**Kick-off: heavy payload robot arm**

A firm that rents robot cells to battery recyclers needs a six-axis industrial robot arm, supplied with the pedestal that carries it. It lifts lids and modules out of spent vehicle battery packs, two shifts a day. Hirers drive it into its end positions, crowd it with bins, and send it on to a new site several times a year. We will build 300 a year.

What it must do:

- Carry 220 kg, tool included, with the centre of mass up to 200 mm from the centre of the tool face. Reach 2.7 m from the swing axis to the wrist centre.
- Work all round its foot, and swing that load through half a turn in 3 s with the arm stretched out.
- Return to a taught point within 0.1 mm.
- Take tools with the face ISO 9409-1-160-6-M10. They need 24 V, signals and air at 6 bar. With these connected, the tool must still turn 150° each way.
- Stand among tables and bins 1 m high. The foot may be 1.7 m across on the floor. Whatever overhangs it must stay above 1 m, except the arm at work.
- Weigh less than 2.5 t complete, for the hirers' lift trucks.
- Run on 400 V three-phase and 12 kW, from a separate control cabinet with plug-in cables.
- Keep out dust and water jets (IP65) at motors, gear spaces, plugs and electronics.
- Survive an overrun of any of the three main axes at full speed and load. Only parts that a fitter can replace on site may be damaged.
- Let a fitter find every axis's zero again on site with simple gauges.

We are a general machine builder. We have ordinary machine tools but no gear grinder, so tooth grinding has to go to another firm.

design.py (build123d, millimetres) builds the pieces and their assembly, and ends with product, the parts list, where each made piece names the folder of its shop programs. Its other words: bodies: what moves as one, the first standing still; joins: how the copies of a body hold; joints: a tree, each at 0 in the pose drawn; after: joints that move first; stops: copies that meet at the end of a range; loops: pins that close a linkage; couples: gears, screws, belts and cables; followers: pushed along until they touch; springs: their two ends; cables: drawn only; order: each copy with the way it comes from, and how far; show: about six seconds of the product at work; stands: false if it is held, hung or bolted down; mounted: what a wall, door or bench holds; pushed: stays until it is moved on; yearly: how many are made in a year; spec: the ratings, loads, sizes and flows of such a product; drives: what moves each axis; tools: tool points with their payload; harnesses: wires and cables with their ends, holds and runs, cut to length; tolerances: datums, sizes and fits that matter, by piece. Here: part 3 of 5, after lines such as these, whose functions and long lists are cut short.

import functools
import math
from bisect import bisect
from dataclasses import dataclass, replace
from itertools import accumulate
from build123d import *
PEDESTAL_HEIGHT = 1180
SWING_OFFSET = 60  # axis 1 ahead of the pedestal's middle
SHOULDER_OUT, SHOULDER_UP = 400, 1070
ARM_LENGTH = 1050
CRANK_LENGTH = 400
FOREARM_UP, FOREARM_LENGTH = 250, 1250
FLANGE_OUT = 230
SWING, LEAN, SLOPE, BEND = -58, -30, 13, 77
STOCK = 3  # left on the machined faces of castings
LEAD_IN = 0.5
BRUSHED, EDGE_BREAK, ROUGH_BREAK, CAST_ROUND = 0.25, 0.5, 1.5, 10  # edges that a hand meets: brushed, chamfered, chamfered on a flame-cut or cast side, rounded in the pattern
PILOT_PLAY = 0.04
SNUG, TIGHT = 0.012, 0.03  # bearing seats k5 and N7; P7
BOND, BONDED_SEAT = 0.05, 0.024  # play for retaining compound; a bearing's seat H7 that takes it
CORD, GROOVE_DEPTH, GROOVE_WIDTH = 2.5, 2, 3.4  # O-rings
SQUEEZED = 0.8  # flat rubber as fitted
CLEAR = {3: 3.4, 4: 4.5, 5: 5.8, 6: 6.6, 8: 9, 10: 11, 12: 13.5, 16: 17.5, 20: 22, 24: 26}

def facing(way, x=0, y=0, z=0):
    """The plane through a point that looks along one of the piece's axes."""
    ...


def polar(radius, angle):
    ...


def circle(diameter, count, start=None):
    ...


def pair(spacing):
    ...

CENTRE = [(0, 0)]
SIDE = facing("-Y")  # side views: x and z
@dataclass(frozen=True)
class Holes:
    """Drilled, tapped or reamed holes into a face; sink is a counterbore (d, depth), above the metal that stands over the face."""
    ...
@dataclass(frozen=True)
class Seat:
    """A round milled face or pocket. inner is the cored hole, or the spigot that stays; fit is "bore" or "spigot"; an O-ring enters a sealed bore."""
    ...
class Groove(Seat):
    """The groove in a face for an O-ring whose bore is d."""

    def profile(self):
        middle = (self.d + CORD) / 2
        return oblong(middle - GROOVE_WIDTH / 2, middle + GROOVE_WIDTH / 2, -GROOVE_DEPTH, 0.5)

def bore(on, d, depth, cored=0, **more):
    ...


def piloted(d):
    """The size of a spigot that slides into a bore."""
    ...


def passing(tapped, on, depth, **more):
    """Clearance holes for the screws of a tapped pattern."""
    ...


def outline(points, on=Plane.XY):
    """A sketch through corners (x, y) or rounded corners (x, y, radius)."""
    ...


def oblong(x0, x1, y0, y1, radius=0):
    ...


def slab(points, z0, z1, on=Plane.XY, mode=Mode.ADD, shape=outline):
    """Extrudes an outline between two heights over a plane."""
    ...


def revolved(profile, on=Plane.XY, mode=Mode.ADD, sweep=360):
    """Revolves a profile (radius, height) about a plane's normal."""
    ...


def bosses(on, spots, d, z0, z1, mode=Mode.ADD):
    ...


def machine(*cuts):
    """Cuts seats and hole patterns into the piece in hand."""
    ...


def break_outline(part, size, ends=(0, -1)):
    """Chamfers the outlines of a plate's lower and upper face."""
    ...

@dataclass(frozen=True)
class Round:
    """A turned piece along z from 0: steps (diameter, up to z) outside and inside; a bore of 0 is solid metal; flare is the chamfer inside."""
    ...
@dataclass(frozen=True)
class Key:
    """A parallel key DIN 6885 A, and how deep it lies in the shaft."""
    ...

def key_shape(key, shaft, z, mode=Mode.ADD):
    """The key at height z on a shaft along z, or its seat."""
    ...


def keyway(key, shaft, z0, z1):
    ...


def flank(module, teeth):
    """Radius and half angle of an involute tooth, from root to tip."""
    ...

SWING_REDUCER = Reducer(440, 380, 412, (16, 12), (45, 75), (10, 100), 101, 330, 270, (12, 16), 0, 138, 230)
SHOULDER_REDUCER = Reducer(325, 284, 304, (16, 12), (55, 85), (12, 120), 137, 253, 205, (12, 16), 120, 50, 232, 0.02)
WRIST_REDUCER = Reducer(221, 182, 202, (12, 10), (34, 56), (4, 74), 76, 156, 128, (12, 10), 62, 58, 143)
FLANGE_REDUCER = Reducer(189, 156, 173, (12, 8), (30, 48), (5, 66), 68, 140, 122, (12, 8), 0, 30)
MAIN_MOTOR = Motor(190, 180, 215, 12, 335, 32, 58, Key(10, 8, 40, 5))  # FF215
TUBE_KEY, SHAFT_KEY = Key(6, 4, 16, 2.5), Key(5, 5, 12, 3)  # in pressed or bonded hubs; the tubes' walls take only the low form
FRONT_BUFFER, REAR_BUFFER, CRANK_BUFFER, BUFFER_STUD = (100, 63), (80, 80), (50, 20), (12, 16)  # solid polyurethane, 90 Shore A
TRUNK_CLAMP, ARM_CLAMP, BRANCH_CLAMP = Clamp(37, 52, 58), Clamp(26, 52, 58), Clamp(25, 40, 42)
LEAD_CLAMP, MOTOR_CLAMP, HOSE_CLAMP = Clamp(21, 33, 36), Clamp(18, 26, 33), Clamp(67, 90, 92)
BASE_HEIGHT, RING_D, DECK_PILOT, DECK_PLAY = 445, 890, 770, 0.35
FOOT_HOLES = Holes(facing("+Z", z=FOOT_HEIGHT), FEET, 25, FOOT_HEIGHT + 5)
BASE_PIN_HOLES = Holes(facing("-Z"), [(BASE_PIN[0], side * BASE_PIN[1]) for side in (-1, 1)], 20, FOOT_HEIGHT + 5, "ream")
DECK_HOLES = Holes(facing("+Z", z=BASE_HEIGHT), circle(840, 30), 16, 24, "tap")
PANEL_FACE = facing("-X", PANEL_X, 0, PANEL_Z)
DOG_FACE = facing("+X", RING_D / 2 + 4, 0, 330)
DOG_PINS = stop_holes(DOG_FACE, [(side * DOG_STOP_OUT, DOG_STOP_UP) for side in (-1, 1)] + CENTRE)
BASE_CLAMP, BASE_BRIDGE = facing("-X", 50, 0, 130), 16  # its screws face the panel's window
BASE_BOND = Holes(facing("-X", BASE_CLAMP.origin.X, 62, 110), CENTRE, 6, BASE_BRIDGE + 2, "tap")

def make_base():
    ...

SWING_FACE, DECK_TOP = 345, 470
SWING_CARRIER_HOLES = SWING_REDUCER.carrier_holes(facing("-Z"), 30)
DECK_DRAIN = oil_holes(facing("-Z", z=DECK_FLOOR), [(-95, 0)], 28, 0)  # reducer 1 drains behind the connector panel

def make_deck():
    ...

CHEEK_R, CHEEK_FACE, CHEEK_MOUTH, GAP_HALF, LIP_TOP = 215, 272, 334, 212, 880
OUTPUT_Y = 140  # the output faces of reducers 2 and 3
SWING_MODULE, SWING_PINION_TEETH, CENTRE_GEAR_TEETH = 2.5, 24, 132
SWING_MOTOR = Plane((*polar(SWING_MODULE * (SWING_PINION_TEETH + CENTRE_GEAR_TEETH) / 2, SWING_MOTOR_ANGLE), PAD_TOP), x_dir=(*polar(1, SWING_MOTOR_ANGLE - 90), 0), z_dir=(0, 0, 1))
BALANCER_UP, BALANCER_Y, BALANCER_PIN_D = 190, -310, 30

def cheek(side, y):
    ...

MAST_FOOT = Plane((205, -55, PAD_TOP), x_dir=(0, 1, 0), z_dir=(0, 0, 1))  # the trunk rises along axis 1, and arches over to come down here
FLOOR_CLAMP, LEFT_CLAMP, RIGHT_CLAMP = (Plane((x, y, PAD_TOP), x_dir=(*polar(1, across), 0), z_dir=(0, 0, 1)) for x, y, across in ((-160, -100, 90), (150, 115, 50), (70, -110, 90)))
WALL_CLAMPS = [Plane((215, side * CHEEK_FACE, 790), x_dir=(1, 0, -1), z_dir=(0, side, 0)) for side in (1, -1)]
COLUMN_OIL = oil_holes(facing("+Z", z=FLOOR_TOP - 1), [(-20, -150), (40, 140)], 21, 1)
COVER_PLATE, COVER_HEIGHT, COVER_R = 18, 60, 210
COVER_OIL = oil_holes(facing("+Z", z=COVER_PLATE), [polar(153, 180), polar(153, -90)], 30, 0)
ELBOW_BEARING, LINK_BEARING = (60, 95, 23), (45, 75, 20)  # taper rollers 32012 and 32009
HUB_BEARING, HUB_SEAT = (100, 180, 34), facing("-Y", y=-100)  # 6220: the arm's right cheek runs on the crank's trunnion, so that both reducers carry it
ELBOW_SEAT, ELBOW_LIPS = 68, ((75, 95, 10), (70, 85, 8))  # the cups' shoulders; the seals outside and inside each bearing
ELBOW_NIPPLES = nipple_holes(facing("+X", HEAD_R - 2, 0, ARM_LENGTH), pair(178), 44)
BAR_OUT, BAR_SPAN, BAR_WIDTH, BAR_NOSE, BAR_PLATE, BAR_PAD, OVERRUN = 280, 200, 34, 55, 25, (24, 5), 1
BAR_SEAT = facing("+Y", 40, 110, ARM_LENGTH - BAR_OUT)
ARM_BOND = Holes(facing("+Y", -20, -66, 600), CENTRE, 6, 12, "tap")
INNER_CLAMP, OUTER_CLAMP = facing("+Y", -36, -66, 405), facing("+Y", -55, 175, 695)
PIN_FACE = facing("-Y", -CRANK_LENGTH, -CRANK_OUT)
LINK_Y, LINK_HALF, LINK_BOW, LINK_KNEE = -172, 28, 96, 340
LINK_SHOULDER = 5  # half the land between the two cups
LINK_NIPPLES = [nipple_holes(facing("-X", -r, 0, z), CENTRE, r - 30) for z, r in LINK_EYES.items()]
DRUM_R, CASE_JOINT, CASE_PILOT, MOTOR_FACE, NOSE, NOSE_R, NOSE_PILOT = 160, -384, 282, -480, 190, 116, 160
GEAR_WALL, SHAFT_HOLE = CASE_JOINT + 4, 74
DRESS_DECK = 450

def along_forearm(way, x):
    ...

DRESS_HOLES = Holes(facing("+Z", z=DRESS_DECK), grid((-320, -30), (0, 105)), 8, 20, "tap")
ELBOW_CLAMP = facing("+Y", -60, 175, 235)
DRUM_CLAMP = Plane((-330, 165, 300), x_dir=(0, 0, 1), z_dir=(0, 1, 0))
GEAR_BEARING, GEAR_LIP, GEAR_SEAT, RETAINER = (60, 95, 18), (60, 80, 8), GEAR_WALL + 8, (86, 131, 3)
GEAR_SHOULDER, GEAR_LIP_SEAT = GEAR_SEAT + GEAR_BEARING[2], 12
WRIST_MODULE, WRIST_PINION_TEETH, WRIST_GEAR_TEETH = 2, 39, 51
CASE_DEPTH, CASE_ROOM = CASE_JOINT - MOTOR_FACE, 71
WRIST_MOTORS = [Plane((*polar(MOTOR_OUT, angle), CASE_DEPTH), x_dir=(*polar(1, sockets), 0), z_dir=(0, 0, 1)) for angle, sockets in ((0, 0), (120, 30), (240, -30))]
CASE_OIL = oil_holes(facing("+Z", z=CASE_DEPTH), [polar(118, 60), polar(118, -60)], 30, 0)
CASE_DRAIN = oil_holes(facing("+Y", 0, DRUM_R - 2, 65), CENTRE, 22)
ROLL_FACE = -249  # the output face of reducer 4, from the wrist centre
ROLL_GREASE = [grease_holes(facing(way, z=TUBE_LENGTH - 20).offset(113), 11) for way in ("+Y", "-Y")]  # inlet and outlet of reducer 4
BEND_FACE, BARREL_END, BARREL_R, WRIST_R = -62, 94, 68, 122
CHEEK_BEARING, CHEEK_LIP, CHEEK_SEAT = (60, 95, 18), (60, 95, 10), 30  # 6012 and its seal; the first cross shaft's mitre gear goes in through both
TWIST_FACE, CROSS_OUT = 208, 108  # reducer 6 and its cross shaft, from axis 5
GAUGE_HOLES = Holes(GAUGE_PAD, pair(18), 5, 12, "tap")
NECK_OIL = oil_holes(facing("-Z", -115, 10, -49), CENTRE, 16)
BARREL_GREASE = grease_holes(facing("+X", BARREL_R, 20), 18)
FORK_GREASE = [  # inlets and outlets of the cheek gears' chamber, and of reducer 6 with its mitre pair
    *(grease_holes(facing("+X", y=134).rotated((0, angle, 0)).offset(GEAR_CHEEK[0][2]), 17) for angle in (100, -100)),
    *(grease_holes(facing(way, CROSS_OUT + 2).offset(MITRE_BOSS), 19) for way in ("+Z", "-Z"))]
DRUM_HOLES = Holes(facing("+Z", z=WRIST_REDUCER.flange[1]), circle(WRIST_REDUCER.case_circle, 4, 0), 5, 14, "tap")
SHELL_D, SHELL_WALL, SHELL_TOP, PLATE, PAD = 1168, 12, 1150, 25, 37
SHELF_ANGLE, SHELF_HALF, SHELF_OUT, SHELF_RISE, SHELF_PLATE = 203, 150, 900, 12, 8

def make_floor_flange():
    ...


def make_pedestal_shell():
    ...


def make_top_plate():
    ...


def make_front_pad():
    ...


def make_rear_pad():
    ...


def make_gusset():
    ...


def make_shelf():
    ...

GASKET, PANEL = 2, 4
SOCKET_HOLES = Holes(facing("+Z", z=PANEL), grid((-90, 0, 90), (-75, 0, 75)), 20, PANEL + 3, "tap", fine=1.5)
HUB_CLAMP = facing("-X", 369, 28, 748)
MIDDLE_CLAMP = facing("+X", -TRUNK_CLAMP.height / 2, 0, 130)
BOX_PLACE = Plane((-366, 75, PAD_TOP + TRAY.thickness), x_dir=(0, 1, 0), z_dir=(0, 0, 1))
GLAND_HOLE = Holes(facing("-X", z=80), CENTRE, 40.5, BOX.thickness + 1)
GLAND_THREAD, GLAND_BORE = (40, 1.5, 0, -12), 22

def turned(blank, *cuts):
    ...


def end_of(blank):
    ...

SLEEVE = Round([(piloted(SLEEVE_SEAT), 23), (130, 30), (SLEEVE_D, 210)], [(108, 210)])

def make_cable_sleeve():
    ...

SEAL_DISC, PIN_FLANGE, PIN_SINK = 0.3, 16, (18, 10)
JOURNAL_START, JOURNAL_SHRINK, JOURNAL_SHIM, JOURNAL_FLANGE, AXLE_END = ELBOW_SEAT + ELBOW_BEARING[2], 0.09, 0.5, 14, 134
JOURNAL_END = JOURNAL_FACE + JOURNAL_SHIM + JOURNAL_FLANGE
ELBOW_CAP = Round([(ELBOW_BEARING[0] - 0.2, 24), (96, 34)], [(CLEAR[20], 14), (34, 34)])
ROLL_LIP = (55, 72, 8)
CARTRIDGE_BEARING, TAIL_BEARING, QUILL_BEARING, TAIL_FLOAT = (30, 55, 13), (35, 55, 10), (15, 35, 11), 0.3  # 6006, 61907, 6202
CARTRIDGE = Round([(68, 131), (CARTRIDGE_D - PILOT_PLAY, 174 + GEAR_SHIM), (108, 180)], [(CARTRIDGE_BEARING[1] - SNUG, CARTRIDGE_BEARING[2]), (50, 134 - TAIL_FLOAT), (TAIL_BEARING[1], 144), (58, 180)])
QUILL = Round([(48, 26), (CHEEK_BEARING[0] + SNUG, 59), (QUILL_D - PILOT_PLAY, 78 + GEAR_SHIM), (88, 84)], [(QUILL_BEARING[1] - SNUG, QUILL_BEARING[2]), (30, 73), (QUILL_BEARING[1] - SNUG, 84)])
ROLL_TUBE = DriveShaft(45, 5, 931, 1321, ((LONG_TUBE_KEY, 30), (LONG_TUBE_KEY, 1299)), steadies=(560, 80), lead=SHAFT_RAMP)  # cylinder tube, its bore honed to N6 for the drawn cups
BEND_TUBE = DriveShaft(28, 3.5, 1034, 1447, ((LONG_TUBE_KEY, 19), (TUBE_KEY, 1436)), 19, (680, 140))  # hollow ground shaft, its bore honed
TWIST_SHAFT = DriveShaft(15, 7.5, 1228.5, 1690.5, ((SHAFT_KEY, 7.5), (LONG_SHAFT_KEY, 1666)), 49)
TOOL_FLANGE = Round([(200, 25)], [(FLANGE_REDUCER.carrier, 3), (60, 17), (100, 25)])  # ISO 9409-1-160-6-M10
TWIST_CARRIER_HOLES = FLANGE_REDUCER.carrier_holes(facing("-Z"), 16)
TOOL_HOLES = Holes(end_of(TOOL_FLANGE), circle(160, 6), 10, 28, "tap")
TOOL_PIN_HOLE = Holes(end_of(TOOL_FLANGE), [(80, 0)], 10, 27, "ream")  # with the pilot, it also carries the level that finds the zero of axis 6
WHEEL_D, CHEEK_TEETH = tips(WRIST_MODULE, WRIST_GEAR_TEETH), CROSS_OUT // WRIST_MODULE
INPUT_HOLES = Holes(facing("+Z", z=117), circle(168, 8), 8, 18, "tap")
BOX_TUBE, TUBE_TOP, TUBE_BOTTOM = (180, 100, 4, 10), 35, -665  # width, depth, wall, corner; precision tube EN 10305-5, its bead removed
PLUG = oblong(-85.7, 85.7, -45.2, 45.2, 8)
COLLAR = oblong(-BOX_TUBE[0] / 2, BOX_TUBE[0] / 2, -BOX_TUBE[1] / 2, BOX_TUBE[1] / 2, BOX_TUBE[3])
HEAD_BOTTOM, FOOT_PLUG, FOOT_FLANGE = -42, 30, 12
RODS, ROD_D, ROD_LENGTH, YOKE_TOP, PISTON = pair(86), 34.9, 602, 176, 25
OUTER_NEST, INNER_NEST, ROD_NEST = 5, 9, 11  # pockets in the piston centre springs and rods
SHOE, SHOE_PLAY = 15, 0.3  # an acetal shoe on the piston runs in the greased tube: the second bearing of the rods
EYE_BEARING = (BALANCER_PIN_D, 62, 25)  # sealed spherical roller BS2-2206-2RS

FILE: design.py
# Outside, wire, active coils, free length. Their shear stress swings by 220 MPa to 62 degrees of lean, and by 430 over the whole stroke.
SPRINGS = {"outer": (80, 9, 28, 730), "inner": (54, 6, 43, 744)}
GUIDE_TUBES, GUIDE_TUBE_TOP = {"outer": (60, 2, 8), "inner": (40, 1.5, 20)}, 280  # each spring slides on a greased tube: outside, wall, depth in the foot
GUIDE_NOSE = 6  # the tubes' ends are tapered for the coils; the piston stays off them to 109 degrees of lean
ROD_BUSH = (35, 39, 20)
INNER_SEAT = GUIDE_TUBES["outer"][2]  # the inner springs stand on the floor of the outer tubes' seats
ELBOW_POINT = Vector(polar(ARM_LENGTH, 90 - LEAN)) - Vector(0, BALANCER_UP)
BALANCER_LENGTH, BALANCER_LEAN = ELBOW_POINT.length, math.degrees(math.atan2(ELBOW_POINT.X, ELBOW_POINT.Y))
PISTON_UNDER = YOKE_TOP + ROD_LENGTH - ROD_NEST
SPRING_LENGTH = PISTON_UNDER + OUTER_NEST - BALANCER_LENGTH - (TUBE_BOTTOM + FOOT_PLUG)
INNER_LENGTH = SPRING_LENGTH + INNER_SEAT + INNER_NEST - OUTER_NEST
HEAD_HOLES, FOOT_SIDE_HOLES = ([Holes(facing(way, side * PLUG[1][0], 0, z), pair(56), 10, 24, "tap") for way, side in (("+X", 1), ("-X", -1))] for z in (-15, TUBE_BOTTOM + 17))
TUBE_CUTS = [*(passing(h, h.on.offset(BOX_TUBE[0] / 2 - PLUG[1][0]), 4) for h in HEAD_HOLES + FOOT_SIDE_HOLES), *(Seat(facing(way, y=side * 50), 56, 5, above=0) for way, side in (("+Y", 1), ("-Y", -1)))]
HEAD_CUTS = [bore(facing("-Y", y=PLUG[0][1]), EYE_BEARING[1] - 2 * TIGHT, EYE_BEARING[2] / 2 - PLUG[0][1], 50), Seat(facing("+Y", y=PLUG[2][1]), 56, 37, 50, above=0), *HEAD_HOLES]
FOOT_CUTS = [*(bore(facing("+Z", x, 0, TUBE_BOTTOM + FOOT_PLUG - top), d + BOND, depth - top) for x, _ in RODS for (d, _, depth), top in zip(GUIDE_TUBES.values(), (0, INNER_SEAT))),
             *(bore(facing("-Z", x, 0, TUBE_BOTTOM - FOOT_FLANGE), ROD_BUSH[1], ROD_BUSH[2] + 3) for x, _ in RODS), *FOOT_SIDE_HOLES]
YOKE_CUTS = [Seat(facing("-Y", y=-16), 86, inner=52), bore(facing("-Y", y=-16), EYE_BEARING[1] - 2 * TIGHT, 16 + EYE_BEARING[2] / 2, 52), Seat(facing("+Z", z=YOKE_TOP), 144), Holes(facing("+Z", z=YOKE_TOP), RODS, 20, 38, "tap")]
ROD_THREAD = (20, 2.5, 0, 27)
ROD = Round([(20, ROD_THREAD[3]), (16.4, 33), (ROD_D, 33 + ROD_LENGTH)])
ROD_HOLE = Holes(end_of(ROD), CENTRE, 16, 30, "tap")


def make_balancer_tube():
    width, depth, wall, corner = BOX_TUBE
    with BuildPart() as part:
        with BuildSketch(Plane.XY.offset(TUBE_BOTTOM)):
            RectangleRounded(width, depth, corner)
            RectangleRounded(width - 2 * wall, depth - 2 * wall, corner - wall, mode=Mode.SUBTRACT)
        extrude(amount=TUBE_TOP - TUBE_BOTTOM)
        machine(*TUBE_CUTS)
    return part.part


def head_room():
    with BuildPart() as part:
        loft([outline(oblong(-76, 76, -38, 38, 14), Plane.XY.offset(50)), outline(oblong(-28, 28, -26, 12, 14), Plane.XY.offset(184))])
        for x in (-47, 47):
            slab(oblong(x - 9, x + 9, -20, 20, 8), HEAD_BOTTOM - 10, 55)
    return part.part


def balancer_head(stock):
    with BuildPart() as part:
        loft([outline(COLLAR, Plane.XY.offset(TUBE_TOP)), outline(oblong(-86, 86, -48, 48, 14), Plane.XY.offset(60)), outline(oblong(-34, 34, -34, 20, 20), Plane.XY.offset(195))], ruled=True)
        slab([(x + math.copysign(stock, x), y + math.copysign(stock, y), r + stock) for x, y, r in PLUG], HEAD_BOTTOM - stock, TUBE_TOP)
        bosses(SIDE, CENTRE, 50, -60, 60, Mode.SUBTRACT)
        add(head_room(), mode=Mode.SUBTRACT)
    return part.part


def make_balancer_head():
    with BuildPart() as part:
        add(balancer_head(0))
        machine(*HEAD_CUTS)
    return part.part


def make_balancer_foot():
    with BuildPart() as part:
        slab(COLLAR, TUBE_BOTTOM - FOOT_FLANGE, TUBE_BOTTOM)
        slab(PLUG, TUBE_BOTTOM, TUBE_BOTTOM + FOOT_PLUG)
        machine(*FOOT_CUTS)
    return part.part


@functools.cache
def cast_yoke():
    top = YOKE_TOP + STOCK
    with BuildPart() as part:
        extrude(outline([(36, 0), (38, 80, 80), (66, 158, 20), (66, top), (-66, top), (-66, 158, 20), (-38, 80, 80), (-36, 0)], SIDE), 16, both=True, taper=3)
        revolved([(28, -19), (41, -19), (44, 0), (42, 17), (28, 17), (27, 0)], facing("+Y"))
        revolved([(0, -19), (28, -19), (27, 0), (28, 17), (0, 17)], facing("+Y"), Mode.SUBTRACT)
    return part.part


def make_yoke():
    with BuildPart() as part:
        add(cast_yoke())
        machine(*YOKE_CUTS)
    return part.part


def make_pull_rod():
    return turned(ROD, ROD_HOLE)


PISTON_OUTLINE, SHOE_OUTLINE = (oblong(*(side * (size / 2 - BOX_TUBE[2] - gap) for size in BOX_TUBE[:2] for side in (-1, 1)), 20) for gap in (1.5, SHOE_PLAY))
PISTON_HOLES = Holes(facing("+Z", z=PISTON), RODS, CLEAR[16], PISTON + 1)
SHOE_HOLES = Holes(PISTON_HOLES.on, [(0, -30), (0, 30)], 6, 15, "tap")
PISTON_NESTS = [Seat(facing("-Z", z=top), d, floor - top, above=0, spots=RODS)
                for d, top, floor in ((SPRINGS["outer"][0] + 1, 0, OUTER_NEST), (SPRINGS["inner"][0] + 1, OUTER_NEST, INNER_NEST), (ROD_BUSH[0] + 0.1, INNER_NEST, ROD_NEST))]
SHOE_CUTS = [Seat(facing("+Z", z=SHOE), 26, SHOE + 0.5, above=0, spots=RODS), passing(SHOE_HOLES, facing("+Z", z=SHOE), SHOE, sink=(11, 7))]


def make_piston():
    with BuildPart() as part:
        slab(PISTON_OUTLINE, 0, PISTON)
        machine(*PISTON_NESTS, PISTON_HOLES, SHOE_HOLES)
    return part.part


def make_piston_shoe():
    with BuildPart() as part:
        slab(SHOE_OUTLINE, 0, SHOE)
        machine(*SHOE_CUTS)
    return part.part


def coil(outside, wire, length):
    with BuildPart() as part:
        revolved(oblong(outside / 2 - wire, outside / 2, 0, length))
    return part.part


def make_outer_spring():
    return coil(*SPRINGS["outer"][:2], SPRING_LENGTH)


def make_inner_spring():
    return coil(*SPRINGS["inner"][:2], INNER_LENGTH)


def guide_nose(d, wall):
    """Radius, and depth from the end."""
    return [(d / 2 - wall + LEAD_IN, 0), (d / 2, GUIDE_NOSE)]


def guide_tube(d, wall, depth):
    top = depth + GUIDE_TUBE_TOP
    with BuildPart() as part:
        revolved([(d / 2, 0), (d / 2 - wall, 0), (d / 2 - wall, top), *((r, top - z) for r, z in guide_nose(d, wall))])
    return part.part


def make_outer_guide_tube():
    return guide_tube(*GUIDE_TUBES["outer"])


def make_inner_guide_tube():
    return guide_tube(*GUIDE_TUBES["inner"])


# ------------------------------------------------------------------ dress pack, in the elbow housing's frame
DRESS_PLATE, HOSE_D, HOSE_BORE, HOSE_Z, HOSE_OUT_Y, HOSE_IN_Y = 8, 67, 56, 540, 75, -125
GUIDE_FOOT, GUIDE_TOP, GUIDE_WIDTH, GUIDE_RECESS = DRESS_DECK + DRESS_PLATE - HOSE_Z, 66, 30, 12
GUIDE_OUTLINE = [(-45, GUIDE_FOOT), (45, GUIDE_FOOT), (68, -30, 60), (68, GUIDE_TOP, 58), (-68, GUIDE_TOP, 58), (-68, -30, 60)]
GUIDE_REAR, GUIDE_FRONT = -606, 60
GUIDES = [facing("+X", GUIDE_REAR, HOSE_IN_Y, HOSE_Z), facing("+X", GUIDE_REAR, HOSE_OUT_Y, HOSE_Z), Plane((GUIDE_FRONT, HOSE_OUT_Y, HOSE_Z), x_dir=(0, -1, 0), z_dir=(-1, 0, 0))]
GUIDE_FOOT_HOLES = Holes(facing("-Y", 0, GUIDE_FOOT, 12), pair(60), 8, 20, "tap")
GUIDE_TOP_HOLE = Holes(facing("+Y", 0, GUIDE_TOP, 9), CENTRE, 5, 14, "tap")
SPRING_FLOOR = GUIDE_WIDTH - GUIDE_RECESS - 5
GUIDE_CUTS = [bore(facing("+Z", z=GUIDE_WIDTH), 120.4, GUIDE_RECESS), Seat(facing("+Z", z=SPRING_FLOOR), 84.4, above=5), Seat(facing("+Z", z=SPRING_FLOOR), HOSE_D + 1, SPRING_FLOOR + 10, above=0), GUIDE_FOOT_HOLES, GUIDE_TOP_HOLE]
GUIDE_SCREWS = [guide.location * place for guide in GUIDES for place in GUIDE_FOOT_HOLES.places(DRESS_PLATE)]
GUARD = (120, 3, GUIDE_FRONT - GUIDE_REAR - 2 * (GUIDE_WIDTH - GUIDE_RECESS) - 1)
GUARD_SLOT, GUARD_SLOTS, GUARD_TURN = (150, 8), (170, 340, 510), 130  # the spring is inspected through them
RAIL, RAIL_ENDS, RAIL_Y, POST = (15, 10), (-495, 55), -17.5, 35  # a bar stiffens the plate's near edge; tool leads are tied to its posts
RAIL_HOLES = Holes(facing("+Z", 0, RAIL_Y, RAIL[1]), [(-300, 0), (-190, 0), (25, 0)], CLEAR[6], RAIL[1] + 1)
COLLAR_X, PROTECTOR_WIDTH = -480, 20
RETURN_SPRING = (84, 5, 26, 650)
RETURN_LENGTH = GUIDE_FRONT - SPRING_FLOOR - COLLAR_X - PROTECTOR_WIDTH / 2
HOOD_FRONT, HOOD_REAR, HOOD_WALL, HOOD_HEIGHT = -565, -955, 3, GUIDE_TOP - GUIDE_FOOT
HOOD_HOLES = Holes(facing("+Z", z=HOOD_HEIGHT + HOOD_WALL), [(GUIDE_REAR + 9, y) for y in (HOSE_IN_Y, HOSE_OUT_Y)], 6, HOOD_WALL + 1)
HOSE_LOOP = [(215, 95, 480), (330, 135, 365), (392, 175, 215), (392, 215, 25), (385, 240, -175), (420, 240, -330), (510, 225, -420), (630, 205, -420), (770, 183, -325), (868, 173, -185)]
HOSE_INLET = GUIDES[0].offset(70)
LOOP_END = Plane((1000, 180, 15), z_dir=(6, 1, 8))  # from here the conduit follows the wrist
CHANGER_HALF, BRACKET = 150, 8
# The conduit sags behind the wrist and ends in a clamp on the front of the tool changer. So its last length is 0.8 m, and reaches the clamp however the wrist turns
WRAP = [("forearm", Plane((1100, 215, 68), z_dir=(9, 4, 0))), ("fork", Plane((1380, 220, -100), z_dir=(9, -4, 0)))]
CHANGER_BLOCK = 38  # the middle of its blocks, from the flange
CHANGER_HOLES = Holes(Plane((0, CHANGER_HALF, 0), x_dir=(-1, 0, 0), z_dir=(0, 1, 0)), [(x, CHANGER_BLOCK) for x, _ in pair(44)], 8, 16, "tap")
BRACKET_HOLES = HOSE_CLAMP.holes(Plane((60, CHANGER_BLOCK, BRACKET), x_dir=(0, -1, 0), z_dir=(0, 0, 1)), BRACKET + 2)


def make_dress_plate():
    with BuildPart() as part:
        slab([(70, -25, 10), (70, 156, 10), (HOOD_REAR - 5, 156, 165), (HOOD_REAR - 5, -206, 165), (-555, -206, 20), (-500, -25, 30)], 0, DRESS_PLATE)
        break_outline(part, EDGE_BREAK)
        bosses(Plane.XY, DRESS_HOLES.spots + [(p.position.X, p.position.Y) for p in GUIDE_SCREWS], CLEAR[8], 0, DRESS_PLATE, Mode.SUBTRACT)
        machine(RAIL_HOLES)
    return part.part


def make_dress_rail():
    with BuildPart() as part:
        slab(oblong(*RAIL_ENDS, RAIL_Y - RAIL[0] / 2, RAIL_Y + RAIL[0] / 2), 0, RAIL[1])
        machine(RAIL_HOLES)
    return part.part

def make_hose_guide():
    with BuildPart() as part:
        slab(GUIDE_OUTLINE, 0, GUIDE_WIDTH)
        machine(*GUIDE_CUTS)
    return part.part


def make_spring_guard():
    with BuildPart() as part:
        add(coil(*GUARD))
        with BuildSketch(*(facing("+X", z=z) for z in GUARD_SLOTS)):
            SlotOverall(*GUARD_SLOT, rotation=90)
        extrude(amount=GUARD[0], mode=Mode.SUBTRACT)
    return part.part


def make_return_spring():
    return coil(*RETURN_SPRING[:2], RETURN_LENGTH)


def hood_form(wall):
    """The form that the hood is drawn over, grown by a wall."""
    with BuildPart() as part:
        extrude(outline([(-400, -201 - wall, 80 + wall), (-400, 151 + wall, 80 + wall), (HOOD_REAR - wall, 151 + wall, 160 + wall), (HOOD_REAR - wall, -201 - wall, 160 + wall)]), HOOD_HEIGHT + wall, taper=3)
        fillet(part.faces().sort_by(Axis.Z)[-1].edges(), 55 + wall)
    return part.part


def make_hood():
    with BuildPart() as part:
        add(hood_form(HOOD_WALL))
        add(hood_form(0), mode=Mode.SUBTRACT)
        split(bisect_by=facing("-X", HOOD_FRONT))
        split(bisect_by=facing("+Z", z=1))  # it sits on the guides, clear of the plate
        machine(HOOD_HOLES)
    return part.part


def make_hose_bracket():
    with BuildPart() as part:
        half = [(-36, 18, 8), (16, 18, 12), (44, 58, 8), (76, 58, 6)]
        slab([(x, CHANGER_BLOCK + side * y, radius) for side in (-1, 1) for x, y, radius in half[::-side]], 0, BRACKET)
        bosses(Plane.XY, CHANGER_HOLES.spots, CLEAR[8], 0, BRACKET, Mode.SUBTRACT)
        machine(BRACKET_HOLES)
    return part.part


GAUGE_OUTLINE, GAUGE_HEIGHT = oblong(-32, 32, -15, 15, 8), 28
GAUGE_CAP_HOLES = passing(GAUGE_HOLES, facing("+Z", z=GAUGE_HEIGHT), GAUGE_HEIGHT, sink=(10, 8))


def make_gauge_cap():
    """Guards the machined pad on which a level finds the zero of axis 4."""
    with BuildPart() as part:
        slab(GAUGE_OUTLINE, 0, GAUGE_HEIGHT)
        machine(GAUGE_CAP_HOLES)
    return part.part


# ------------------------------------------------------------------ bought parts
CAP_HEAD = {3: (5.5, 2.5), 4: (7, 3), 5: (8.5, 4), 6: (10, 5), 8: (13, 6), 10: (16, 8), 12: (18, 10), 16: (24, 14), 20: (30, 17)}  # ISO 4762: head, key
RUNNING_GAP = 0.3  # between the parts of a bought unit
SWING_INPUT_R = 91


def hexagon(across_flats, z0, z1, mode=Mode.ADD):
    slab(circle(across_flats / math.cos(math.pi / 6), 6, 0), z0, z1, mode=mode)


@functools.cache
def make_cap_screw(d, length):
    head, key = CAP_HEAD[d]
    with BuildPart() as part:
        revolved([(0, -length), (d / 2 - 0.6, -length), (d / 2, 0.6 - length), (d / 2, 0), (head / 2, 0), (head / 2, 0.9 * d), (head / 2 - 0.1 * d, d), (0, d)])
        hexagon(key, 0.45 * d, d, Mode.SUBTRACT)
    return part.part


@functools.cache
def make_base_bolt():
    with BuildPart() as part:
        hexagon(36, 0, 15)
        bosses(Plane.XY, CENTRE, 24, -80, 0)
    return part.part


@functools.cache
def make_ring(inside, outside, height, start=0):
    """Washers, pins, bushes, rods and standoffs."""
    with BuildPart() as part:
        revolved(oblong(inside / 2, outside / 2, start, start + height))
    return part.part


@functools.cache
def make_dowel(d, length):
    return turned(Round([(d, length)]))


def make_gland_nut():
    with BuildPart() as part:
        hexagon(50, 0, 7)
        bosses(Plane.XY, CENTRE, GLAND_THREAD[0], 0, 7, Mode.SUBTRACT)
    return part.part


def make_rail_post():
    with BuildPart() as part:
        hexagon(10, 0, POST)
        bosses(Plane.XY, CENTRE, 6, 0, POST, Mode.SUBTRACT)
    return part.part


def make_clinch_nut():
    with BuildPart() as part:
        revolved([(2, -0.9), (2.7, -0.9), (2.7, 0), (3.95, 0), (3.95, 2), (2, 2)])
    return part.part


@functools.cache
def make_oil_plug():
    with BuildPart() as part:
        revolved([(0, -12), (6, -12), (6, 0), (8.5, 0), (8.5, 3), (0, 3)])
        hexagon(6, -4, 3, Mode.SUBTRACT)
    return part.part


@functools.cache
def make_grease_plug():
    with BuildPart() as part:
        bosses(Plane.XY, CENTRE, 10, -8, 0)
        hexagon(5, -4, 0, Mode.SUBTRACT)
    return part.part


@functools.cache
def make_grease_nipple():
    with BuildPart() as part:
        revolved([(0, -5.5), (3, -5.5), (3, 4), (2.2, 6), (3.25, 8), (2, 10.5), (0, 10.5)])
        hexagon(7, 0, 3)
    return part.part


@functools.cache
def make_key(key):
    with BuildPart() as part:
        key_shape(key, 2 * key.sunk, 0)
    return part.part


def key_at(key, shaft, z):
    return Pos(shaft / 2 - key.sunk, 0, z) * make_key(key)


@functools.cache
def make_o_ring(inside):
    with BuildPart() as part:
        Torus((inside + CORD) / 2, CORD / 2)
    return part.part


def spigot_ring(seat):
    return make_o_ring(seat - 2 * GROOVE_DEPTH)


def o_ring_groove(seat, z):
    revolved(oblong(seat / 2 - GROOVE_DEPTH, seat / 2 + 1, z - GROOVE_WIDTH / 2, z + GROOVE_WIDTH / 2), mode=Mode.SUBTRACT)


def make_lip_seal(shaft, outside, width):
    r, rim = shaft / 2 - 0.3, outside / 2 + 0.15  # lip and rim as they are before fitting
    with BuildPart() as part:
        revolved([(r, 2), (r + 3, 1), (r + 4, width - 2), (rim - 2.5, width - 2), (rim - 2.5, 0), (rim, 0), (rim, width), (r + 1.5, width)])
    return part.part


TWIST_CAP = (FLANGE_REDUCER.hollow, 8)  # closes the bore of reducer 6, through which an anvil backs its input while the mitre gear is pressed on


def make_sealing_cap(outside, width):
    rim = outside / 2 + 0.15  # as it is before fitting
    with BuildPart() as part:
        revolved([(0, 0), (rim, 0), (rim, width - 1), (rim - 0.6, width), (rim - 2, width), (rim - 2, 2), (0, 2)])
    return part.part


def make_circlip(bore, outside, thickness):
    with BuildPart() as part:
        add(make_ring(bore, outside, thickness))
        slab(oblong(0, outside, -0.8, 0.8), 0, thickness, mode=Mode.SUBTRACT)
        bosses(Plane.XY, [polar((bore + outside) / 4, angle) for angle in (-18, 18)], 1.7, 0, thickness, Mode.SUBTRACT)
    return part.part


def make_tube_seal(shaft, tube, width):
    r, rim = shaft.d / 2 - 0.2, tube.mouth[1][0] + 0.1
    with BuildPart() as part:
        revolved([(r, 0.6), (r + 0.7, 0.3), (r + 1.2, width - 1), (rim - 1, width - 1), (rim - 1, 0), (rim, 0), (rim, width), (r + 0.6, width)])
    return part.part


def ball_track(d, outside, width, play=0):
    return oblong(d / 2 + 0.1 * (outside - d) + play, (d + outside) / 4, 0.3 * width + play, 0.7 * width - play)  # square in section


@functools.cache
def make_inner_ring(d, outside, width):
    with BuildPart() as part:
        revolved(oblong(d / 2, d / 2 + 0.16 * (outside - d), 0, width))
        revolved(ball_track(d, outside, width), mode=Mode.SUBTRACT)
    return part.part


@functools.cache
def make_outer_ring(d, outside, width):
    """With the rolling elements and their shields."""
    inner, land = d / 2 + 0.16 * (outside - d) + 0.03, outside / 2 - 0.14 * (outside - d)
    with BuildPart() as part:
        revolved([(inner, 0.3), (land, 0.3), (land, 0), (outside / 2, 0), (outside / 2, width), (land, width), (land, width - 0.3), (inner, width - 0.3)])
        revolved(ball_track(d, outside, width, 0.05))
    return part.part


def raceway(d, outside, width, z):
    return d / 2 + (outside - d) * (0.3 + 0.15 * z / width)


@functools.cache
def make_cup(*size):
    top = 0.78 * size[2]
    with BuildPart() as part:
        revolved([(raceway(*size, 0), 0), (size[1] / 2, 0), (size[1] / 2, top), (raceway(*size, top), top)])
    return part.part


@functools.cache
def make_cone(*size):
    top, rib = 0.85 * size[2], size[0] / 2 + 0.22 * (size[1] - size[0])
    with BuildPart() as part:
        revolved([(size[0] / 2, 0.6), (raceway(*size, 0.6) - 0.02, 0.6), (raceway(*size, top) - 0.02, top), (rib, top), (rib, size[2]), (size[0] / 2, size[2])])
    return part.part


@functools.cache
def make_seal_disc(d, outside, width):
    """Clamped on the cone's back; its rim runs on the cup's face."""
    line = [(d / 2, width), (outside / 2 - 3.5, width), (outside / 2 - 1, 0.78 * width + 0.02)]
    with BuildPart() as part:
        revolved([*line, (line[2][0] + SEAL_DISC, line[2][1]), (line[1][0] + SEAL_DISC / 2, width + SEAL_DISC), (d / 2, width + SEAL_DISC)])
    return part.part


@functools.cache
def make_buffer(d, height):
    with BuildPart() as part:
        revolved([(0, 0), (d / 2, 0), (d / 2, height, 4), (0, height)])
        bosses(Plane.XY, CENTRE, BUFFER_STUD[0], -BUFFER_STUD[1], 0)
    return part.part


@functools.cache
def make_clamp(clamp):
    with BuildPart() as part:
        slab(oblong(-clamp.spacing / 2 - 9, clamp.spacing / 2 + 9, -15, 15, 6), 0, clamp.height)
        bosses(SIDE, [(0, clamp.height / 2)], clamp.bore, -16, 16, Mode.SUBTRACT)
        bosses(Plane.XY, pair(clamp.spacing), 7, 0, clamp.height, Mode.SUBTRACT)
    return part.part


def octagon(square, corner):
    half = square / 2
    return [p for x, y in ((1, 1), (-1, 1), (-1, -1), (1, -1)) for p in ((x * half, y * (half - corner)), (x * (half - corner), y * half))[:: x * y]]


@functools.cache
def make_motor_housing(motor):
    """Frame, stator and sockets."""
    square, back = motor.square, motor.length - 58
    with BuildPart() as part:
        slab(octagon(square, 11), 0, motor.flange)
        slab(octagon(square - 2, square * 0.33), motor.flange, back)
        slab(octagon(square - 2, square * 0.36), back + 2, motor.length)
        chamfer(part.faces().sort_by(Axis.Z)[-1].edges(), 6)
        bosses(Plane.XY, CENTRE, square * 0.86, back, back + 2)
        bosses(Plane.XY, CENTRE, piloted(motor.pilot), -motor.pilot_length, 0)
        for angle in (90, 180, 270):
            for y in (-0.08 * square, 0.08 * square):
                slab(oblong(square / 2 - 3, square, y - 2, y + 2), 30, back - 15, Plane.XY.rotated((0, 0, angle)), Mode.SUBTRACT)
        for (x, _, z), d in zip(motor.sockets, (26, 20)):
            slab(oblong(-16, 16, -16, 16, 3), -20, -11, facing("+X", x, 0, z))
            bosses(facing("+X", x, 0, z), CENTRE, d, -12, 0)
        journal, gap, room = motor.shaft / 2 + 4 + RUNNING_GAP, 0.27 * square + 0.8, 0.36 * square
        revolved([(0, -10), (journal, -10), (journal, 20), (gap, 20), (gap, back - 46), (journal, back - 46), (journal, back - 36), (room, back - 36), (room, motor.length - 6), (0, motor.length - 6)], mode=Mode.SUBTRACT)
        o_ring_groove(motor.pilot, -motor.pilot_length / 2)
        machine(passing(motor.holes(Plane.XY, 0), facing("+Z", z=motor.flange), motor.flange))
    return part.part


@functools.cache
def make_motor_rotor(motor):
    r, core, back = motor.shaft / 2, 0.27 * motor.square, motor.length - 58
    with BuildPart() as part:
        revolved([(0, -motor.shaft_length), (r - LEAD_IN, -motor.shaft_length), (r, LEAD_IN - motor.shaft_length), (r, -motor.shoulder), (r + 4, -motor.shoulder), (r + 4, 21), (core, 21), (core, back - 47), (r + 4, back - 47),
                  (r + 4, back + 4), (5, back + 4), (5, back + 30), (0, back + 30)])
        key_shape(motor.key, motor.shaft, -(motor.shaft_length + motor.shoulder) / 2)
        machine(motor.end_hole)
    return part.part


def make_motor_brake(motor):
    return make_ring(motor.shaft + 8 + 2 * RUNNING_GAP, 0.68 * motor.square, 42, motor.length - 94)


def make_motor_encoder(motor):
    return make_ring(10 + 2 * RUNNING_GAP, 58, 36, motor.length - 52)


@functools.cache
def make_reducer_case(unit, seal, covered=False):
    """The pin ring with its flange; seal is the height of its O-ring."""
    pilot, rim, inner = unit.fitted(unit.pilot) / 2, piloted(unit.outside) / 2, unit.carrier / 2 + RUNNING_GAP
    with BuildPart() as part:
        revolved([(inner, unit.case[0]), (pilot, unit.case[0]), (pilot, unit.flange[0]), (rim, unit.flange[0]), (rim, unit.flange[1]), (pilot, unit.flange[1]), (pilot, unit.case[1]), (inner, unit.case[1])])
        revolved(oblong(inner - 1, inner + 3, unit.flange[0] - RUNNING_GAP, unit.flange[1] + RUNNING_GAP), mode=Mode.SUBTRACT)
        o_ring_groove(unit.pilot, seal)
        bosses(Plane.XY, circle(unit.case_circle, unit.case_screws[0]), CLEAR[unit.case_screws[1]], *unit.flange, Mode.SUBTRACT)
        if unit is SWING_REDUCER:  # the wall that carries the input
            revolved([(SWING_INPUT_R + RUNNING_GAP, 103), (inner, 103), (inner, unit.case[1]), (inner + 12, unit.case[1]), (inner + 12, 111), (SWING_INPUT_R + RUNNING_GAP, 111)])
        if covered:
            revolved([(unit.hollow / 2, 77), (inner, 77), (inner, unit.case[1]), (inner + 7, unit.case[1]), (inner + 7, 80), (unit.hollow / 2, 80)])
            machine(DRUM_HOLES, Seat(facing("+Z", z=80), 22, 3.5, spots=circle(unit.carrier_circle, 12, 0)))
    return part.part


@functools.cache
def make_reducer_carrier(unit, floor=0):
    """The output with its two cycloidal discs, whose lobes are left out"""
    middle = sum(unit.flange) / 2
    with BuildPart() as part:
        bosses(Plane.XY, CENTRE, unit.fitted(unit.carrier), 0, unit.length)
        for disc in ((unit.flange[0], middle - 0.5), (middle + 0.5, unit.flange[1])):
            bosses(Plane.XY, CENTRE, unit.carrier + 6, *disc)
        bosses(Plane.XY, CENTRE, unit.hollow, floor, unit.length, Mode.SUBTRACT)
        bosses(Plane.XY, CENTRE, unit.hollow + 6, unit.flange[0] - 0.05, unit.flange[1] + 0.05, Mode.SUBTRACT)
        if unit.face_ring:
            machine(Groove(facing("-Z"), unit.face_ring))
        if unit.grip:
            machine(passing(unit.carrier_holes(Plane.XY, 0), facing("+Z", z=unit.length), unit.length, sink=(CAP_HEAD[unit.carrier_screws[1]][0] + 2, unit.length - unit.grip)))
        elif unit is SWING_REDUCER:
            machine(SWING_CARRIER_HOLES, Holes(facing("-Z"), DECK_DRAIN.spots, 12, unit.length), Seat(facing("+Z", z=unit.length), 186 + 2 * RUNNING_GAP, 11 + RUNNING_GAP))
        else:
            machine(TWIST_CARRIER_HOLES)
    return part.part


def eccentrics(unit, face=0, way=1):
    """The cams on a reducer's input, drawn as one round collar"""
    revolved(oblong(unit.hollow / 2 - 2, unit.hollow / 2 + 3 - RUNNING_GAP, *sorted(face + way * z for z in unit.flange)))


def make_swing_input():
    with BuildPart() as part:
        revolved([(69, 90), (93, 90), (93, 102.9), (SWING_INPUT_R, 102.9), (SWING_INPUT_R, 111.1), (93, 111.1), (93, 117), (75 - PILOT_PLAY / 2, 117), (75 - PILOT_PLAY / 2, 125), (69, 125)])
        machine(INPUT_HOLES)
    return part.part


@functools.cache
def make_shoulder_input():
    r, end = SHOULDER_REDUCER.hollow / 2 - RUNNING_GAP, CHEEK_FACE + COVER_HEIGHT - MAIN_MOTOR.shoulder - OUTPUT_Y
    with BuildPart() as part:
        revolved([(0, 20 + RUNNING_GAP), (r, 20 + RUNNING_GAP), (r, end), (MAIN_MOTOR.shaft / 2, end), (MAIN_MOTOR.shaft / 2, end - 52), (0, end - 52)])
        eccentrics(SHOULDER_REDUCER)
        keyway(MAIN_MOTOR.key, MAIN_MOTOR.shaft, end - 52, end)
    return part.part


ROLL_TUBE_SEAL, ROLL_TUBE_GROOVE = 75, ROLL_TUBE.d + 2 * GROOVE_DEPTH  # an O-ring ahead of the keyway keeps the wrist's grease from passing along the tube into the forearm
ROLL_TUBE_RING = ROLL_TUBE_GROOVE - 2 * CORD


def make_roll_input():
    r, track = WRIST_REDUCER.hollow / 2 - RUNNING_GAP, ROLL_LIP[0] / 2
    with BuildPart() as part:
        revolved([(21, 4), (r, 4), (r, 77), (track, 77), (track, 113), (track - 1, 116), (23.5, 116), (22.55, 115), (22.55, 69), (21, 69)])
        revolved(oblong(0, ROLL_TUBE_GROOVE / 2, ROLL_TUBE_SEAL - GROOVE_WIDTH / 2, ROLL_TUBE_SEAL + GROOVE_WIDTH / 2), mode=Mode.SUBTRACT)
        eccentrics(WRIST_REDUCER)
        keyway(TUBE_KEY, ROLL_TUBE.d, 80, 116)
    return part.part


def make_stub_input(mitre, unit, start, end, face, way):
    """A reducer's input with a keyed stub for its mitre gear; z from the gear's apex."""
    r = unit.hollow / 2 - RUNNING_GAP
    with BuildPart() as part:
        revolved([(0, mitre.front + 0.5), (mitre.bore / 2, mitre.front + 0.5), (mitre.bore / 2, mitre.back), (mitre.bore / 2 + 3, mitre.back), (mitre.bore / 2 + 3, start), (r, start), (r, end), (0, end)])
        eccentrics(unit, face, way)
        key_shape(mitre.key, mitre.bore, (mitre.front + mitre.back) / 2)
    return part.part


@dataclass(frozen=True)
class Mitre:
    """A gear cutter's case-hardened mitre gear with ground flanks, its bore ground for a press fit; z runs from its apex toward its back."""

    module: float
    teeth: int
    face: float
    bore: float
    hub: float
    front: float
    back: float
    key: Key


# At the rated and the peak torque of axis 6, its mitres' flanks bear 500 and 820 MPa before the load factor.
BEND_MITRE, TWIST_MITRE = Mitre(2.5, 30, 12, 30, 52, 34, 61, TUBE_KEY), Mitre(2.5, 22, 12, 15, 27, 21, 36, SHAFT_KEY)


@functools.cache
def make_mitre(gear):
    cone = gear.module * gear.teeth / math.sqrt(2)
    toe = 1 - gear.face / cone
    on_cone = lambda scale, up: (scale * (cone + up) / math.sqrt(2), scale * (cone - up) / math.sqrt(2))
    virtual = gear.teeth * math.sqrt(2)
    side = [polar(r, 180 / virtual - a + math.degrees(0.01 / r)) for r, a in flank(gear.module, virtual)]

    def gap(scale):
        spot = lambda out, across: Vector(on_cone(scale, out - cone)[0], scale * across, on_cone(scale, out - cone)[1])
        left, right = ([spot(x, way * y) for x, y in side] for way in (-1, 1))
        return Wire([*Wire.make_polygon([*left[-5::-1], *right[:-4]], close=False).edges(), Edge.make_spline(right[-5:]),
                     *Wire.make_polygon([right[-1], spot(cone + 3 * gear.module, 0), left[-1]], close=False).edges(), Edge.make_spline(left[:-6:-1])])

    with BuildPart() as part:
        heel, nose, seat = on_cone(1, -1.8 * gear.module), on_cone(toe, gear.module), gear.bore / 2 - SNUG
        revolved([(seat, gear.front), (sum(nose) - gear.front, gear.front), nose, on_cone(1, gear.module), heel, (gear.hub / 2, heel[1]), (gear.hub / 2, gear.back - 1), (seat + 2.5, gear.back), (seat, gear.back)])
        with PolarLocations(0, gear.teeth, 180 / gear.teeth):
            add(Solid.make_loft([gap(toe - 0.05), gap(1.05)], ruled=True), mode=Mode.SUBTRACT)
        keyway(gear.key, gear.bore, 0, gear.back)
    return part.part


@functools.cache
def make_socket():
    with BuildPart() as part:
        revolved([(0, -22), (9, -22), (9, -12), (10, -12), (10, 0), (14, 0), (14, 26), (11.5, 26), (11.5, 40), (0, 40)])
        hexagon(30, 0, 6)
    return part.part


@functools.cache
def make_cabinet_plug():
    with BuildPart() as part:
        revolved([(0, 14), (11.5, 14), (11.5, 0), (19, 0), (19, 26), (16, 28), (16, 62), (18, 64), (18, 80), (13, 84), (8, 160), (0, 160)])
    return part.part


def make_gland():
    """Its insert has a hole for each cable; they are drawn as one"""
    d, _, _, tail = GLAND_THREAD
    with BuildPart() as part:
        revolved([(0, tail), (d / 2, tail), (d / 2, 0), (24, 0), (24, 26, 6), (0, 26)])
        hexagon(50, 0, 8)
        bosses(Plane.XY, CENTRE, GLAND_BORE, tail, 26, Mode.SUBTRACT)
    return part.part


def make_tube_plug():
    with BuildPart() as part:
        revolved([(0, 0), (26, 0), (26, -9), (27.4, -9), (28.5, -4.1), (27.9, -4.1), (27.9, 0), (31, 0), (30, 2), (0, 2)])
    return part.part


@functools.cache
def hose_path():
    """Back through the inlet, round the U-turn, out through the guard, and down in a loop."""
    turn, straight = -790, LOOP_END.origin - LOOP_END.z_dir * 75
    with BuildLine() as path:
        Line(HOSE_INLET.origin, (turn, HOSE_IN_Y, HOSE_Z))
        TangentArc((turn, HOSE_IN_Y, HOSE_Z), (turn, HOSE_OUT_Y, HOSE_Z), tangent=(-1, 0, 0))
        Line((turn, HOSE_OUT_Y, HOSE_Z), (GUIDE_FRONT, HOSE_OUT_Y, HOSE_Z))
        Spline((GUIDE_FRONT, HOSE_OUT_Y, HOSE_Z), *HOSE_LOOP, straight, tangents=[(1, 0, 0), LOOP_END.z_dir])
        Line(straight, LOOP_END.origin)
    return path.wire()


def hose_loop():
    return hose_path().edges().filter_by(GeomType.BSPLINE)[0]


def make_hose():
    path = hose_path()
    mouths = [Plane(path @ t, z_dir=path % t) for t in (0, 1)]
    rims = [[Wire.make_circle(d / 2, mouth) for d in (HOSE_D, HOSE_BORE)] for mouth in mouths]
    with BuildPart() as part:
        walls = [face for rim in rims[0] for face in Shell.sweep(rim, path).faces()]  # the corrugation is left out
        add(Solid(Shell(walls + [Face(outer, [inner]) for outer, inner in rims])))
    return part.part


@functools.cache
def make_protector():
    half, r = PROTECTOR_WIDTH / 2, HOSE_D / 2
    with BuildPart() as part:
        revolved([(r, -1.5), (r + 1, -half), (44, -half, 2), (44, half, 2), (r + 1, half), (r, 1.5)])
    return part.part


def make_hose_end():
    with BuildPart() as part:
        revolved([(0, 0), (HOSE_D / 2, 0), (HOSE_D / 2, -28), (40, -28), (40, 12, 4), (0, 12)])
        bosses(Plane.XY, pair(34), 22, 12, 34)
    return part.part


def make_hose_swivel():
    with BuildPart() as part:
        revolved([(0, -30), (40, -30, 4), (40, -15.5), (HOSE_D / 2, -15.5), (HOSE_D / 2, 28, 4), (0, 28)])
        bosses(Plane.XY, pair(34), 22, 28, 50)
    return part.part


CHANGER_GRIP = 30


def make_tool_changer():
    with BuildPart() as part:
        revolved([(0, -6), (50 - PILOT_PLAY / 2, -6), (50 - PILOT_PLAY / 2, 0), (100, 0), (100, 46, 3), (46, 46), (46, 72), (40, 80), (0, 80)])
        for angle in (90, 180):
            slab(oblong(90, CHANGER_HALF, -40, 40, 5), CHANGER_BLOCK - 22, CHANGER_BLOCK + 22, Plane.XY.rotated((0, 0, angle)))
        with BuildSketch():  # a radial slot takes the flange's dowel
            with Locations(*TOOL_PIN_HOLE.spots):
                SlotOverall(TOOL_PIN_HOLE.d + 2, TOOL_PIN_HOLE.d + PILOT_PLAY)
        extrude(amount=13, mode=Mode.SUBTRACT)
        machine(passing(TOOL_HOLES, facing("+Z", z=46), 46, sink=(18, 46 - CHANGER_GRIP)), CHANGER_HOLES)
    return part.part


BASE = Pos(SWING_OFFSET, 0, PEDESTAL_HEIGHT)
COLUMN = BASE * Rot(0, 0, SWING)
SHOULDER = COLUMN * Pos(SHOULDER_OUT, 0, SHOULDER_UP)
ARM, CRANK = SHOULDER * Rot(0, LEAN, 0), SHOULDER * Rot(0, SLOPE, 0)
LINK = CRANK * Pos(-CRANK_LENGTH, LINK_Y, 0) * Rot(0, LEAN - SLOPE, 0)
ELBOW = ARM * Pos(0, 0, ARM_LENGTH) * Rot(0, SLOPE - LEAN, 0)
YOKE = SHOULDER * Pos(0, BALANCER_Y, BALANCER_UP) * Rot(0, BALANCER_LEAN, 0)
BALANCER = YOKE * Pos(0, 0, BALANCER_LENGTH)
WRIST = ELBOW * Pos(FOREARM_LENGTH, 0, FOREARM_UP)
FORK = WRIST * Rot(0, BEND, 0)
OVER = Rot(180, 0, 0)


def on(frame, plane, z=0):
    return frame * plane.location * Pos(0, 0, z)


def meshed(frame, teeth, mate, mate_teeth):
    """The frame, turned so that its gear meshes with the mate's."""
    toward = lambda a, b: math.degrees(math.atan2((p := (a.inverse() * b * Pos(0, 0, 20)).position).Y, p.X))
    return frame * Rot(0, 0, (toward(frame, mate) + (180 + toward(mate, frame) * mate_teeth) / teeth) % (360 / teeth))


SHELF_FRAME = Pos(0, 0, SHELL_TOP + SHELF_RISE) * Rot(0, 0, SHELF_ANGLE)
PANEL_FRAME, DOG_FRAME, BOX_FRAME = on(BASE, PANEL_FACE, SQUEEZED * GASKET), on(BASE, DOG_FACE), on(COLUMN, BOX_PLACE)
CASE, FOREARM = on(ELBOW, along_forearm("-X", CASE_JOINT)), on(ELBOW, along_forearm("+X", NOSE))
FLANGE = on(FORK, facing("+X", FLANGE_OUT), -TOOL_FLANGE.length)
SWING_CASE, SWING_CARRIER = COLUMN * Pos(0, 0, SWING_FACE), BASE * Pos(0, 0, SWING_FACE)
SHOULDER_CASES = [on(COLUMN, cheek(side, OUTPUT_Y)) for side in (1, -1)]
SHOULDER_CARRIERS = [on(ARM, facing("+Y", y=OUTPUT_Y)), on(CRANK, facing("-Y", y=-OUTPUT_Y))]
COVERS = [on(COLUMN, cheek(1, CHEEK_FACE)) * Rot(0, 0, 180), on(COLUMN, cheek(-1, CHEEK_FACE))]
ROLL_UNIT, TWIST_UNIT = on(WRIST, facing("-X", ROLL_FACE)), on(FORK, facing("-X", TWIST_FACE))
BEND_CARRIER, BEND_CASE = (on(frame, facing("-Y", y=BEND_FACE)) for frame in (WRIST, FORK))
MAIN_MOTORS = [on(COLUMN, SWING_MOTOR), *(on(COLUMN, cheek(side, CHEEK_FACE + COVER_HEIGHT)) * Rot(0, 0, 180) for side in (1, -1))]
MAIN_ROTORS = [meshed(MAIN_MOTORS[0], SWING_PINION_TEETH, SWING_CASE, CENTRE_GEAR_TEETH), *MAIN_MOTORS[1:]]
SMALL_MOTORS = [on(CASE, plane) for plane in WRIST_MOTORS]
SMALL_ROTORS = [meshed(frame, WRIST_PINION_TEETH, CASE, WRIST_GEAR_TEETH) for frame in SMALL_MOTORS]
PINIONS = [rotor * Pos(0, 0, -MAIN_MOTOR.shoulder) * OVER for rotor in MAIN_ROTORS[:1] + SMALL_ROTORS]
SHAFT_LINE = on(WRIST, facing("-X"))
BEND_INPUT = meshed(on(WRIST, SIDE), BEND_MITRE.teeth, SHAFT_LINE, BEND_MITRE.teeth)
FIRST_CROSS = meshed(on(FORK, facing("+Y")) * Rot(0, 0, -180 / TWIST_MITRE.teeth), TWIST_MITRE.teeth, SHAFT_LINE, TWIST_MITRE.teeth)
SECOND_CROSS = meshed(on(FORK, facing("+Y", CROSS_OUT)) * Rot(0, 0, -180 / CHEEK_TEETH), CHEEK_TEETH, FIRST_CROSS, CHEEK_TEETH)
TWIST_INPUT = meshed(on(FORK, facing("+X", CROSS_OUT)), TWIST_MITRE.teeth, SECOND_CROSS, TWIST_MITRE.teeth)
CROSSES, CROSS_START = [FIRST_CROSS, SECOND_CROSS], TWIST_MITRE.front + 0.5
QUILLS = [on(FORK, facing("+Y", x, TWIST_MITRE.back)) for x in (0, CROSS_OUT)]
LINK_PINS = [on(frame, PIN_FACE) for frame in (CRANK, ELBOW)]
JOURNALS = [on(ELBOW, facing(way), JOURNAL_START) for way in ("+Y", "-Y")]
CAP_FRAME = on(ELBOW, facing("+Y"), JOURNAL_END - ELBOW_CAP.outside[0][1])
EYES = [on(frame, SIDE, -EYE_BEARING[2] / 2) for frame in (YOKE, BALANCER)]
SPRING_SEATS = [BALANCER * Pos(x, 0, TUBE_BOTTOM + FOOT_PLUG) for x, _ in RODS]
STOPS = [BASE * place for place in DOG_PINS.places()]
STOP_PADS = [on(on(ARM, BAR_SEAT), facing(way, z=BAR_PLATE / 2), BAR_NOSE) for way in ("+X", "-X")]
BONDS = [on(BASE, BASE_BOND.on), on(ARM, ARM_BOND.on)]
OIL_PLUGS = [frame * place for frame, holes in ((COLUMN, COLUMN_OIL), (COVERS[0], COVER_OIL), (COVERS[1], COVER_OIL), (CASE, CASE_OIL), (WRIST, NECK_OIL), (CASE, CASE_DRAIN), (BASE, DECK_DRAIN)) for place in holes.places()]
GREASE_PLUGS = [on(frame, port.on, -0.5) for frame, ports in ((FOREARM, ROLL_GREASE), (WRIST, [BARREL_GREASE]), (FORK, FORK_GREASE)) for port in ports]
NIPPLES = [frame * place for frame, (threads, _) in ((ARM, ELBOW_NIPPLES), *((LINK, nipple) for nipple in LINK_NIPPLES)) for place in threads.places()]
CHANGER, GLAND, INLET = on(FLANGE, TOOL_HOLES.on), on(BOX_FRAME, GLAND_HOLE.on), on(ELBOW, HOSE_INLET)
DRESS_TOP = ELBOW * Pos(0, 0, DRESS_DECK + DRESS_PLATE)
HOSE_HOLD = on(on(CHANGER, CHANGER_HOLES.on), BRACKET_HOLES.on)
SWIVEL = on(HOSE_HOLD, facing("+Y", z=HOSE_CLAMP.height / 2))
SOCKETS = [PANEL_FRAME * place for place in SOCKET_HOLES.places()]
CLAMPS = {
    TRUNK_CLAMP: [on(BASE, BASE_CLAMP), on(on(COLUMN, MAST_FOOT), MIDDLE_CLAMP)],
    ARM_CLAMP: [on(COLUMN, HUB_CLAMP), on(ARM, INNER_CLAMP), on(ARM, OUTER_CLAMP), on(ELBOW, ELBOW_CLAMP)],
    BRANCH_CLAMP: [on(COLUMN, RIGHT_CLAMP), on(COLUMN, LEFT_CLAMP)],
    LEAD_CLAMP: [on(COLUMN, FLOOR_CLAMP), on(ELBOW, DRUM_CLAMP)],
    MOTOR_CLAMP: [on(COLUMN, plane) for plane in WALL_CLAMPS],
    HOSE_CLAMP: [HOSE_HOLD],
}
SWING_SEAL, SHOULDER_SEAL, ROLL_SEAL, BEND_SEAL, TWIST_SEAL = 85, 45, 64, 26, 56  # O-rings on the reducers' spigots


def in_line(x):
    """On the forearm's axis, looking back."""
    return on(ELBOW, along_forearm("-X", x))

# Bearings: bore, outside, width, and where they sit
BEARINGS = {
    "Elbow": (ELBOW_BEARING, [on(ARM, facing(way, z=ARM_LENGTH), ELBOW_SEAT) for way in ("+Y", "-Y")]),
    "Hub": (HUB_BEARING, [on(ARM, HUB_SEAT, -HUB_BEARING[2])]),
    "Link": (LINK_BEARING, [on(LINK, facing(way, z=z), LINK_SHOULDER) for z in (0, ARM_LENGTH) for way in ("+Y", "-Y")]),
    "Eye": (EYE_BEARING, EYES),
    "Roll gear": (GEAR_BEARING, [in_line(GEAR_SHOULDER)]),
    "Bend gear": ((40, 52, 7), [in_line(GEAR_WALL - 14)]),
    "Twist gear": ((25, 37, 7), [in_line(GEAR_WALL - 35), in_line(CASE_JOINT - CASE_ROOM)]),
    "Cartridge": (CARTRIDGE_BEARING, [SHAFT_LINE * Pos(0, 0, BEND_MITRE.back)]),
    "Tail": (TAIL_BEARING, [SHAFT_LINE * Pos(0, 0, BEND_MITRE.back + CARTRIDGE.inside[1][1] + TAIL_FLOAT)]),
    "Quill": (QUILL_BEARING, [quill * Pos(0, 0, z) for quill in QUILLS for z in (0, QUILL.inside[1][1])]),
    "Cheek": (CHEEK_BEARING, [on(WRIST, facing("+Y", y=BARREL_END - CHEEK_SEAT))]),
}


def rings(name, make):
    size, places = BEARINGS[name]
    return [place * make(*size) for place in places]


def face_ring(frame, groove):
    return on(frame, groove.on, CORD / 2 - GROOVE_DEPTH) * make_o_ring(groove.d)


def output_rings(frames, unit):
    return [face_ring(frame, Groove(facing("-Z"), unit.face_ring)) for frame in frames]


def screws(frames, holes, lift, d, length):
    """Cap screws in a hole pattern, their heads so far over its face."""
    return [frame * place * make_cap_screw(d, length) for frame in frames for place in holes.places(lift)]


def case_screws(frames, unit, way, length):
    side = facing(way, z=unit.flange[way == "+Z"])
    return screws(frames, unit.case_holes(side, 0), 0, unit.case_screws[1], length)


def carrier_screws(frames, unit, length):
    return screws(frames, unit.carrier_holes(Plane.XY, 0), unit.grip, unit.carrier_screws[1], length)


def clamp_screws(clamp, length):
    return screws(CLAMPS[clamp], clamp.holes(Plane.XY), clamp.height, 6, length)


def shaft_keys(size):
    return [in_line(shaft.front) * key_at(key, shaft.d, z) for shaft in (ROLL_TUBE, BEND_TUBE, TWIST_SHAFT) for key, z in shaft.keys if key == size]


def each(frames, piece, z=0):
    return [frame * Pos(0, 0, z) * piece for frame in frames]


if __name__ == "__main__":
    protectors = [on(ELBOW, GUIDES[0], z) for z in (-PROTECTOR_WIDTH / 2, GUIDE_WIDTH - GUIDE_RECESS + PROTECTOR_WIDTH / 2)] + [on(ELBOW, GUIDES[1], COLLAR_X - GUIDE_REAR)]
    protectors += [on(ELBOW, Plane(hose_loop() @ t, z_dir=hose_loop() % t)) for t in (0.39, 0.52, 0.65, 0.78)]
    assembly = Compound(children=[
        Pos(0, 0, 0) * make_floor_flange(),  # Floor flange-1
        Pos(0, 0, PLATE) * make_pedestal_shell(),  # Pedestal shell-1
        Pos(0, 0, PEDESTAL_HEIGHT - PAD - PLATE) * make_top_plate(),  # Top plate-1
        Pos(0, 0, PEDESTAL_HEIGHT - PAD) * make_front_pad(),  # Front pad-1
        Pos(0, 0, PEDESTAL_HEIGHT - PAD) * make_rear_pad(),  # Rear pad-1
        *each([on(SHELF_FRAME, SIDE, z) for z in (SHELF_HALF, -SHELF_HALF - SHELF_PLATE)], make_gusset()),  # Gusset
        SHELF_FRAME * Pos(0, 0, -SHELF_PLATE) * make_shelf(),  # Shelf-1
        *each([BASE * Pos(x, y) for x, y in BASE_PIN_HOLES.spots], make_dowel(20, 60), -25),  # Base pin
        *each([BASE * place for place in FOOT_HOLES.places()], make_ring(25, 44, 4)),  # Base washer
        *each([BASE * place for place in FOOT_HOLES.places(4)], make_base_bolt()),  # Base bolt

        BASE * make_base(),  # Base-1
        BASE * make_deck(),  # Deck-1
        *screws([BASE], DECK_HOLES, DECK_TOP - BASE_HEIGHT, 16, 45),  # Deck screw
        SWING_CARRIER * Pos(0, 0, -SLEEVE.outside[0][1]) * make_cable_sleeve(),  # Cable sleeve-1
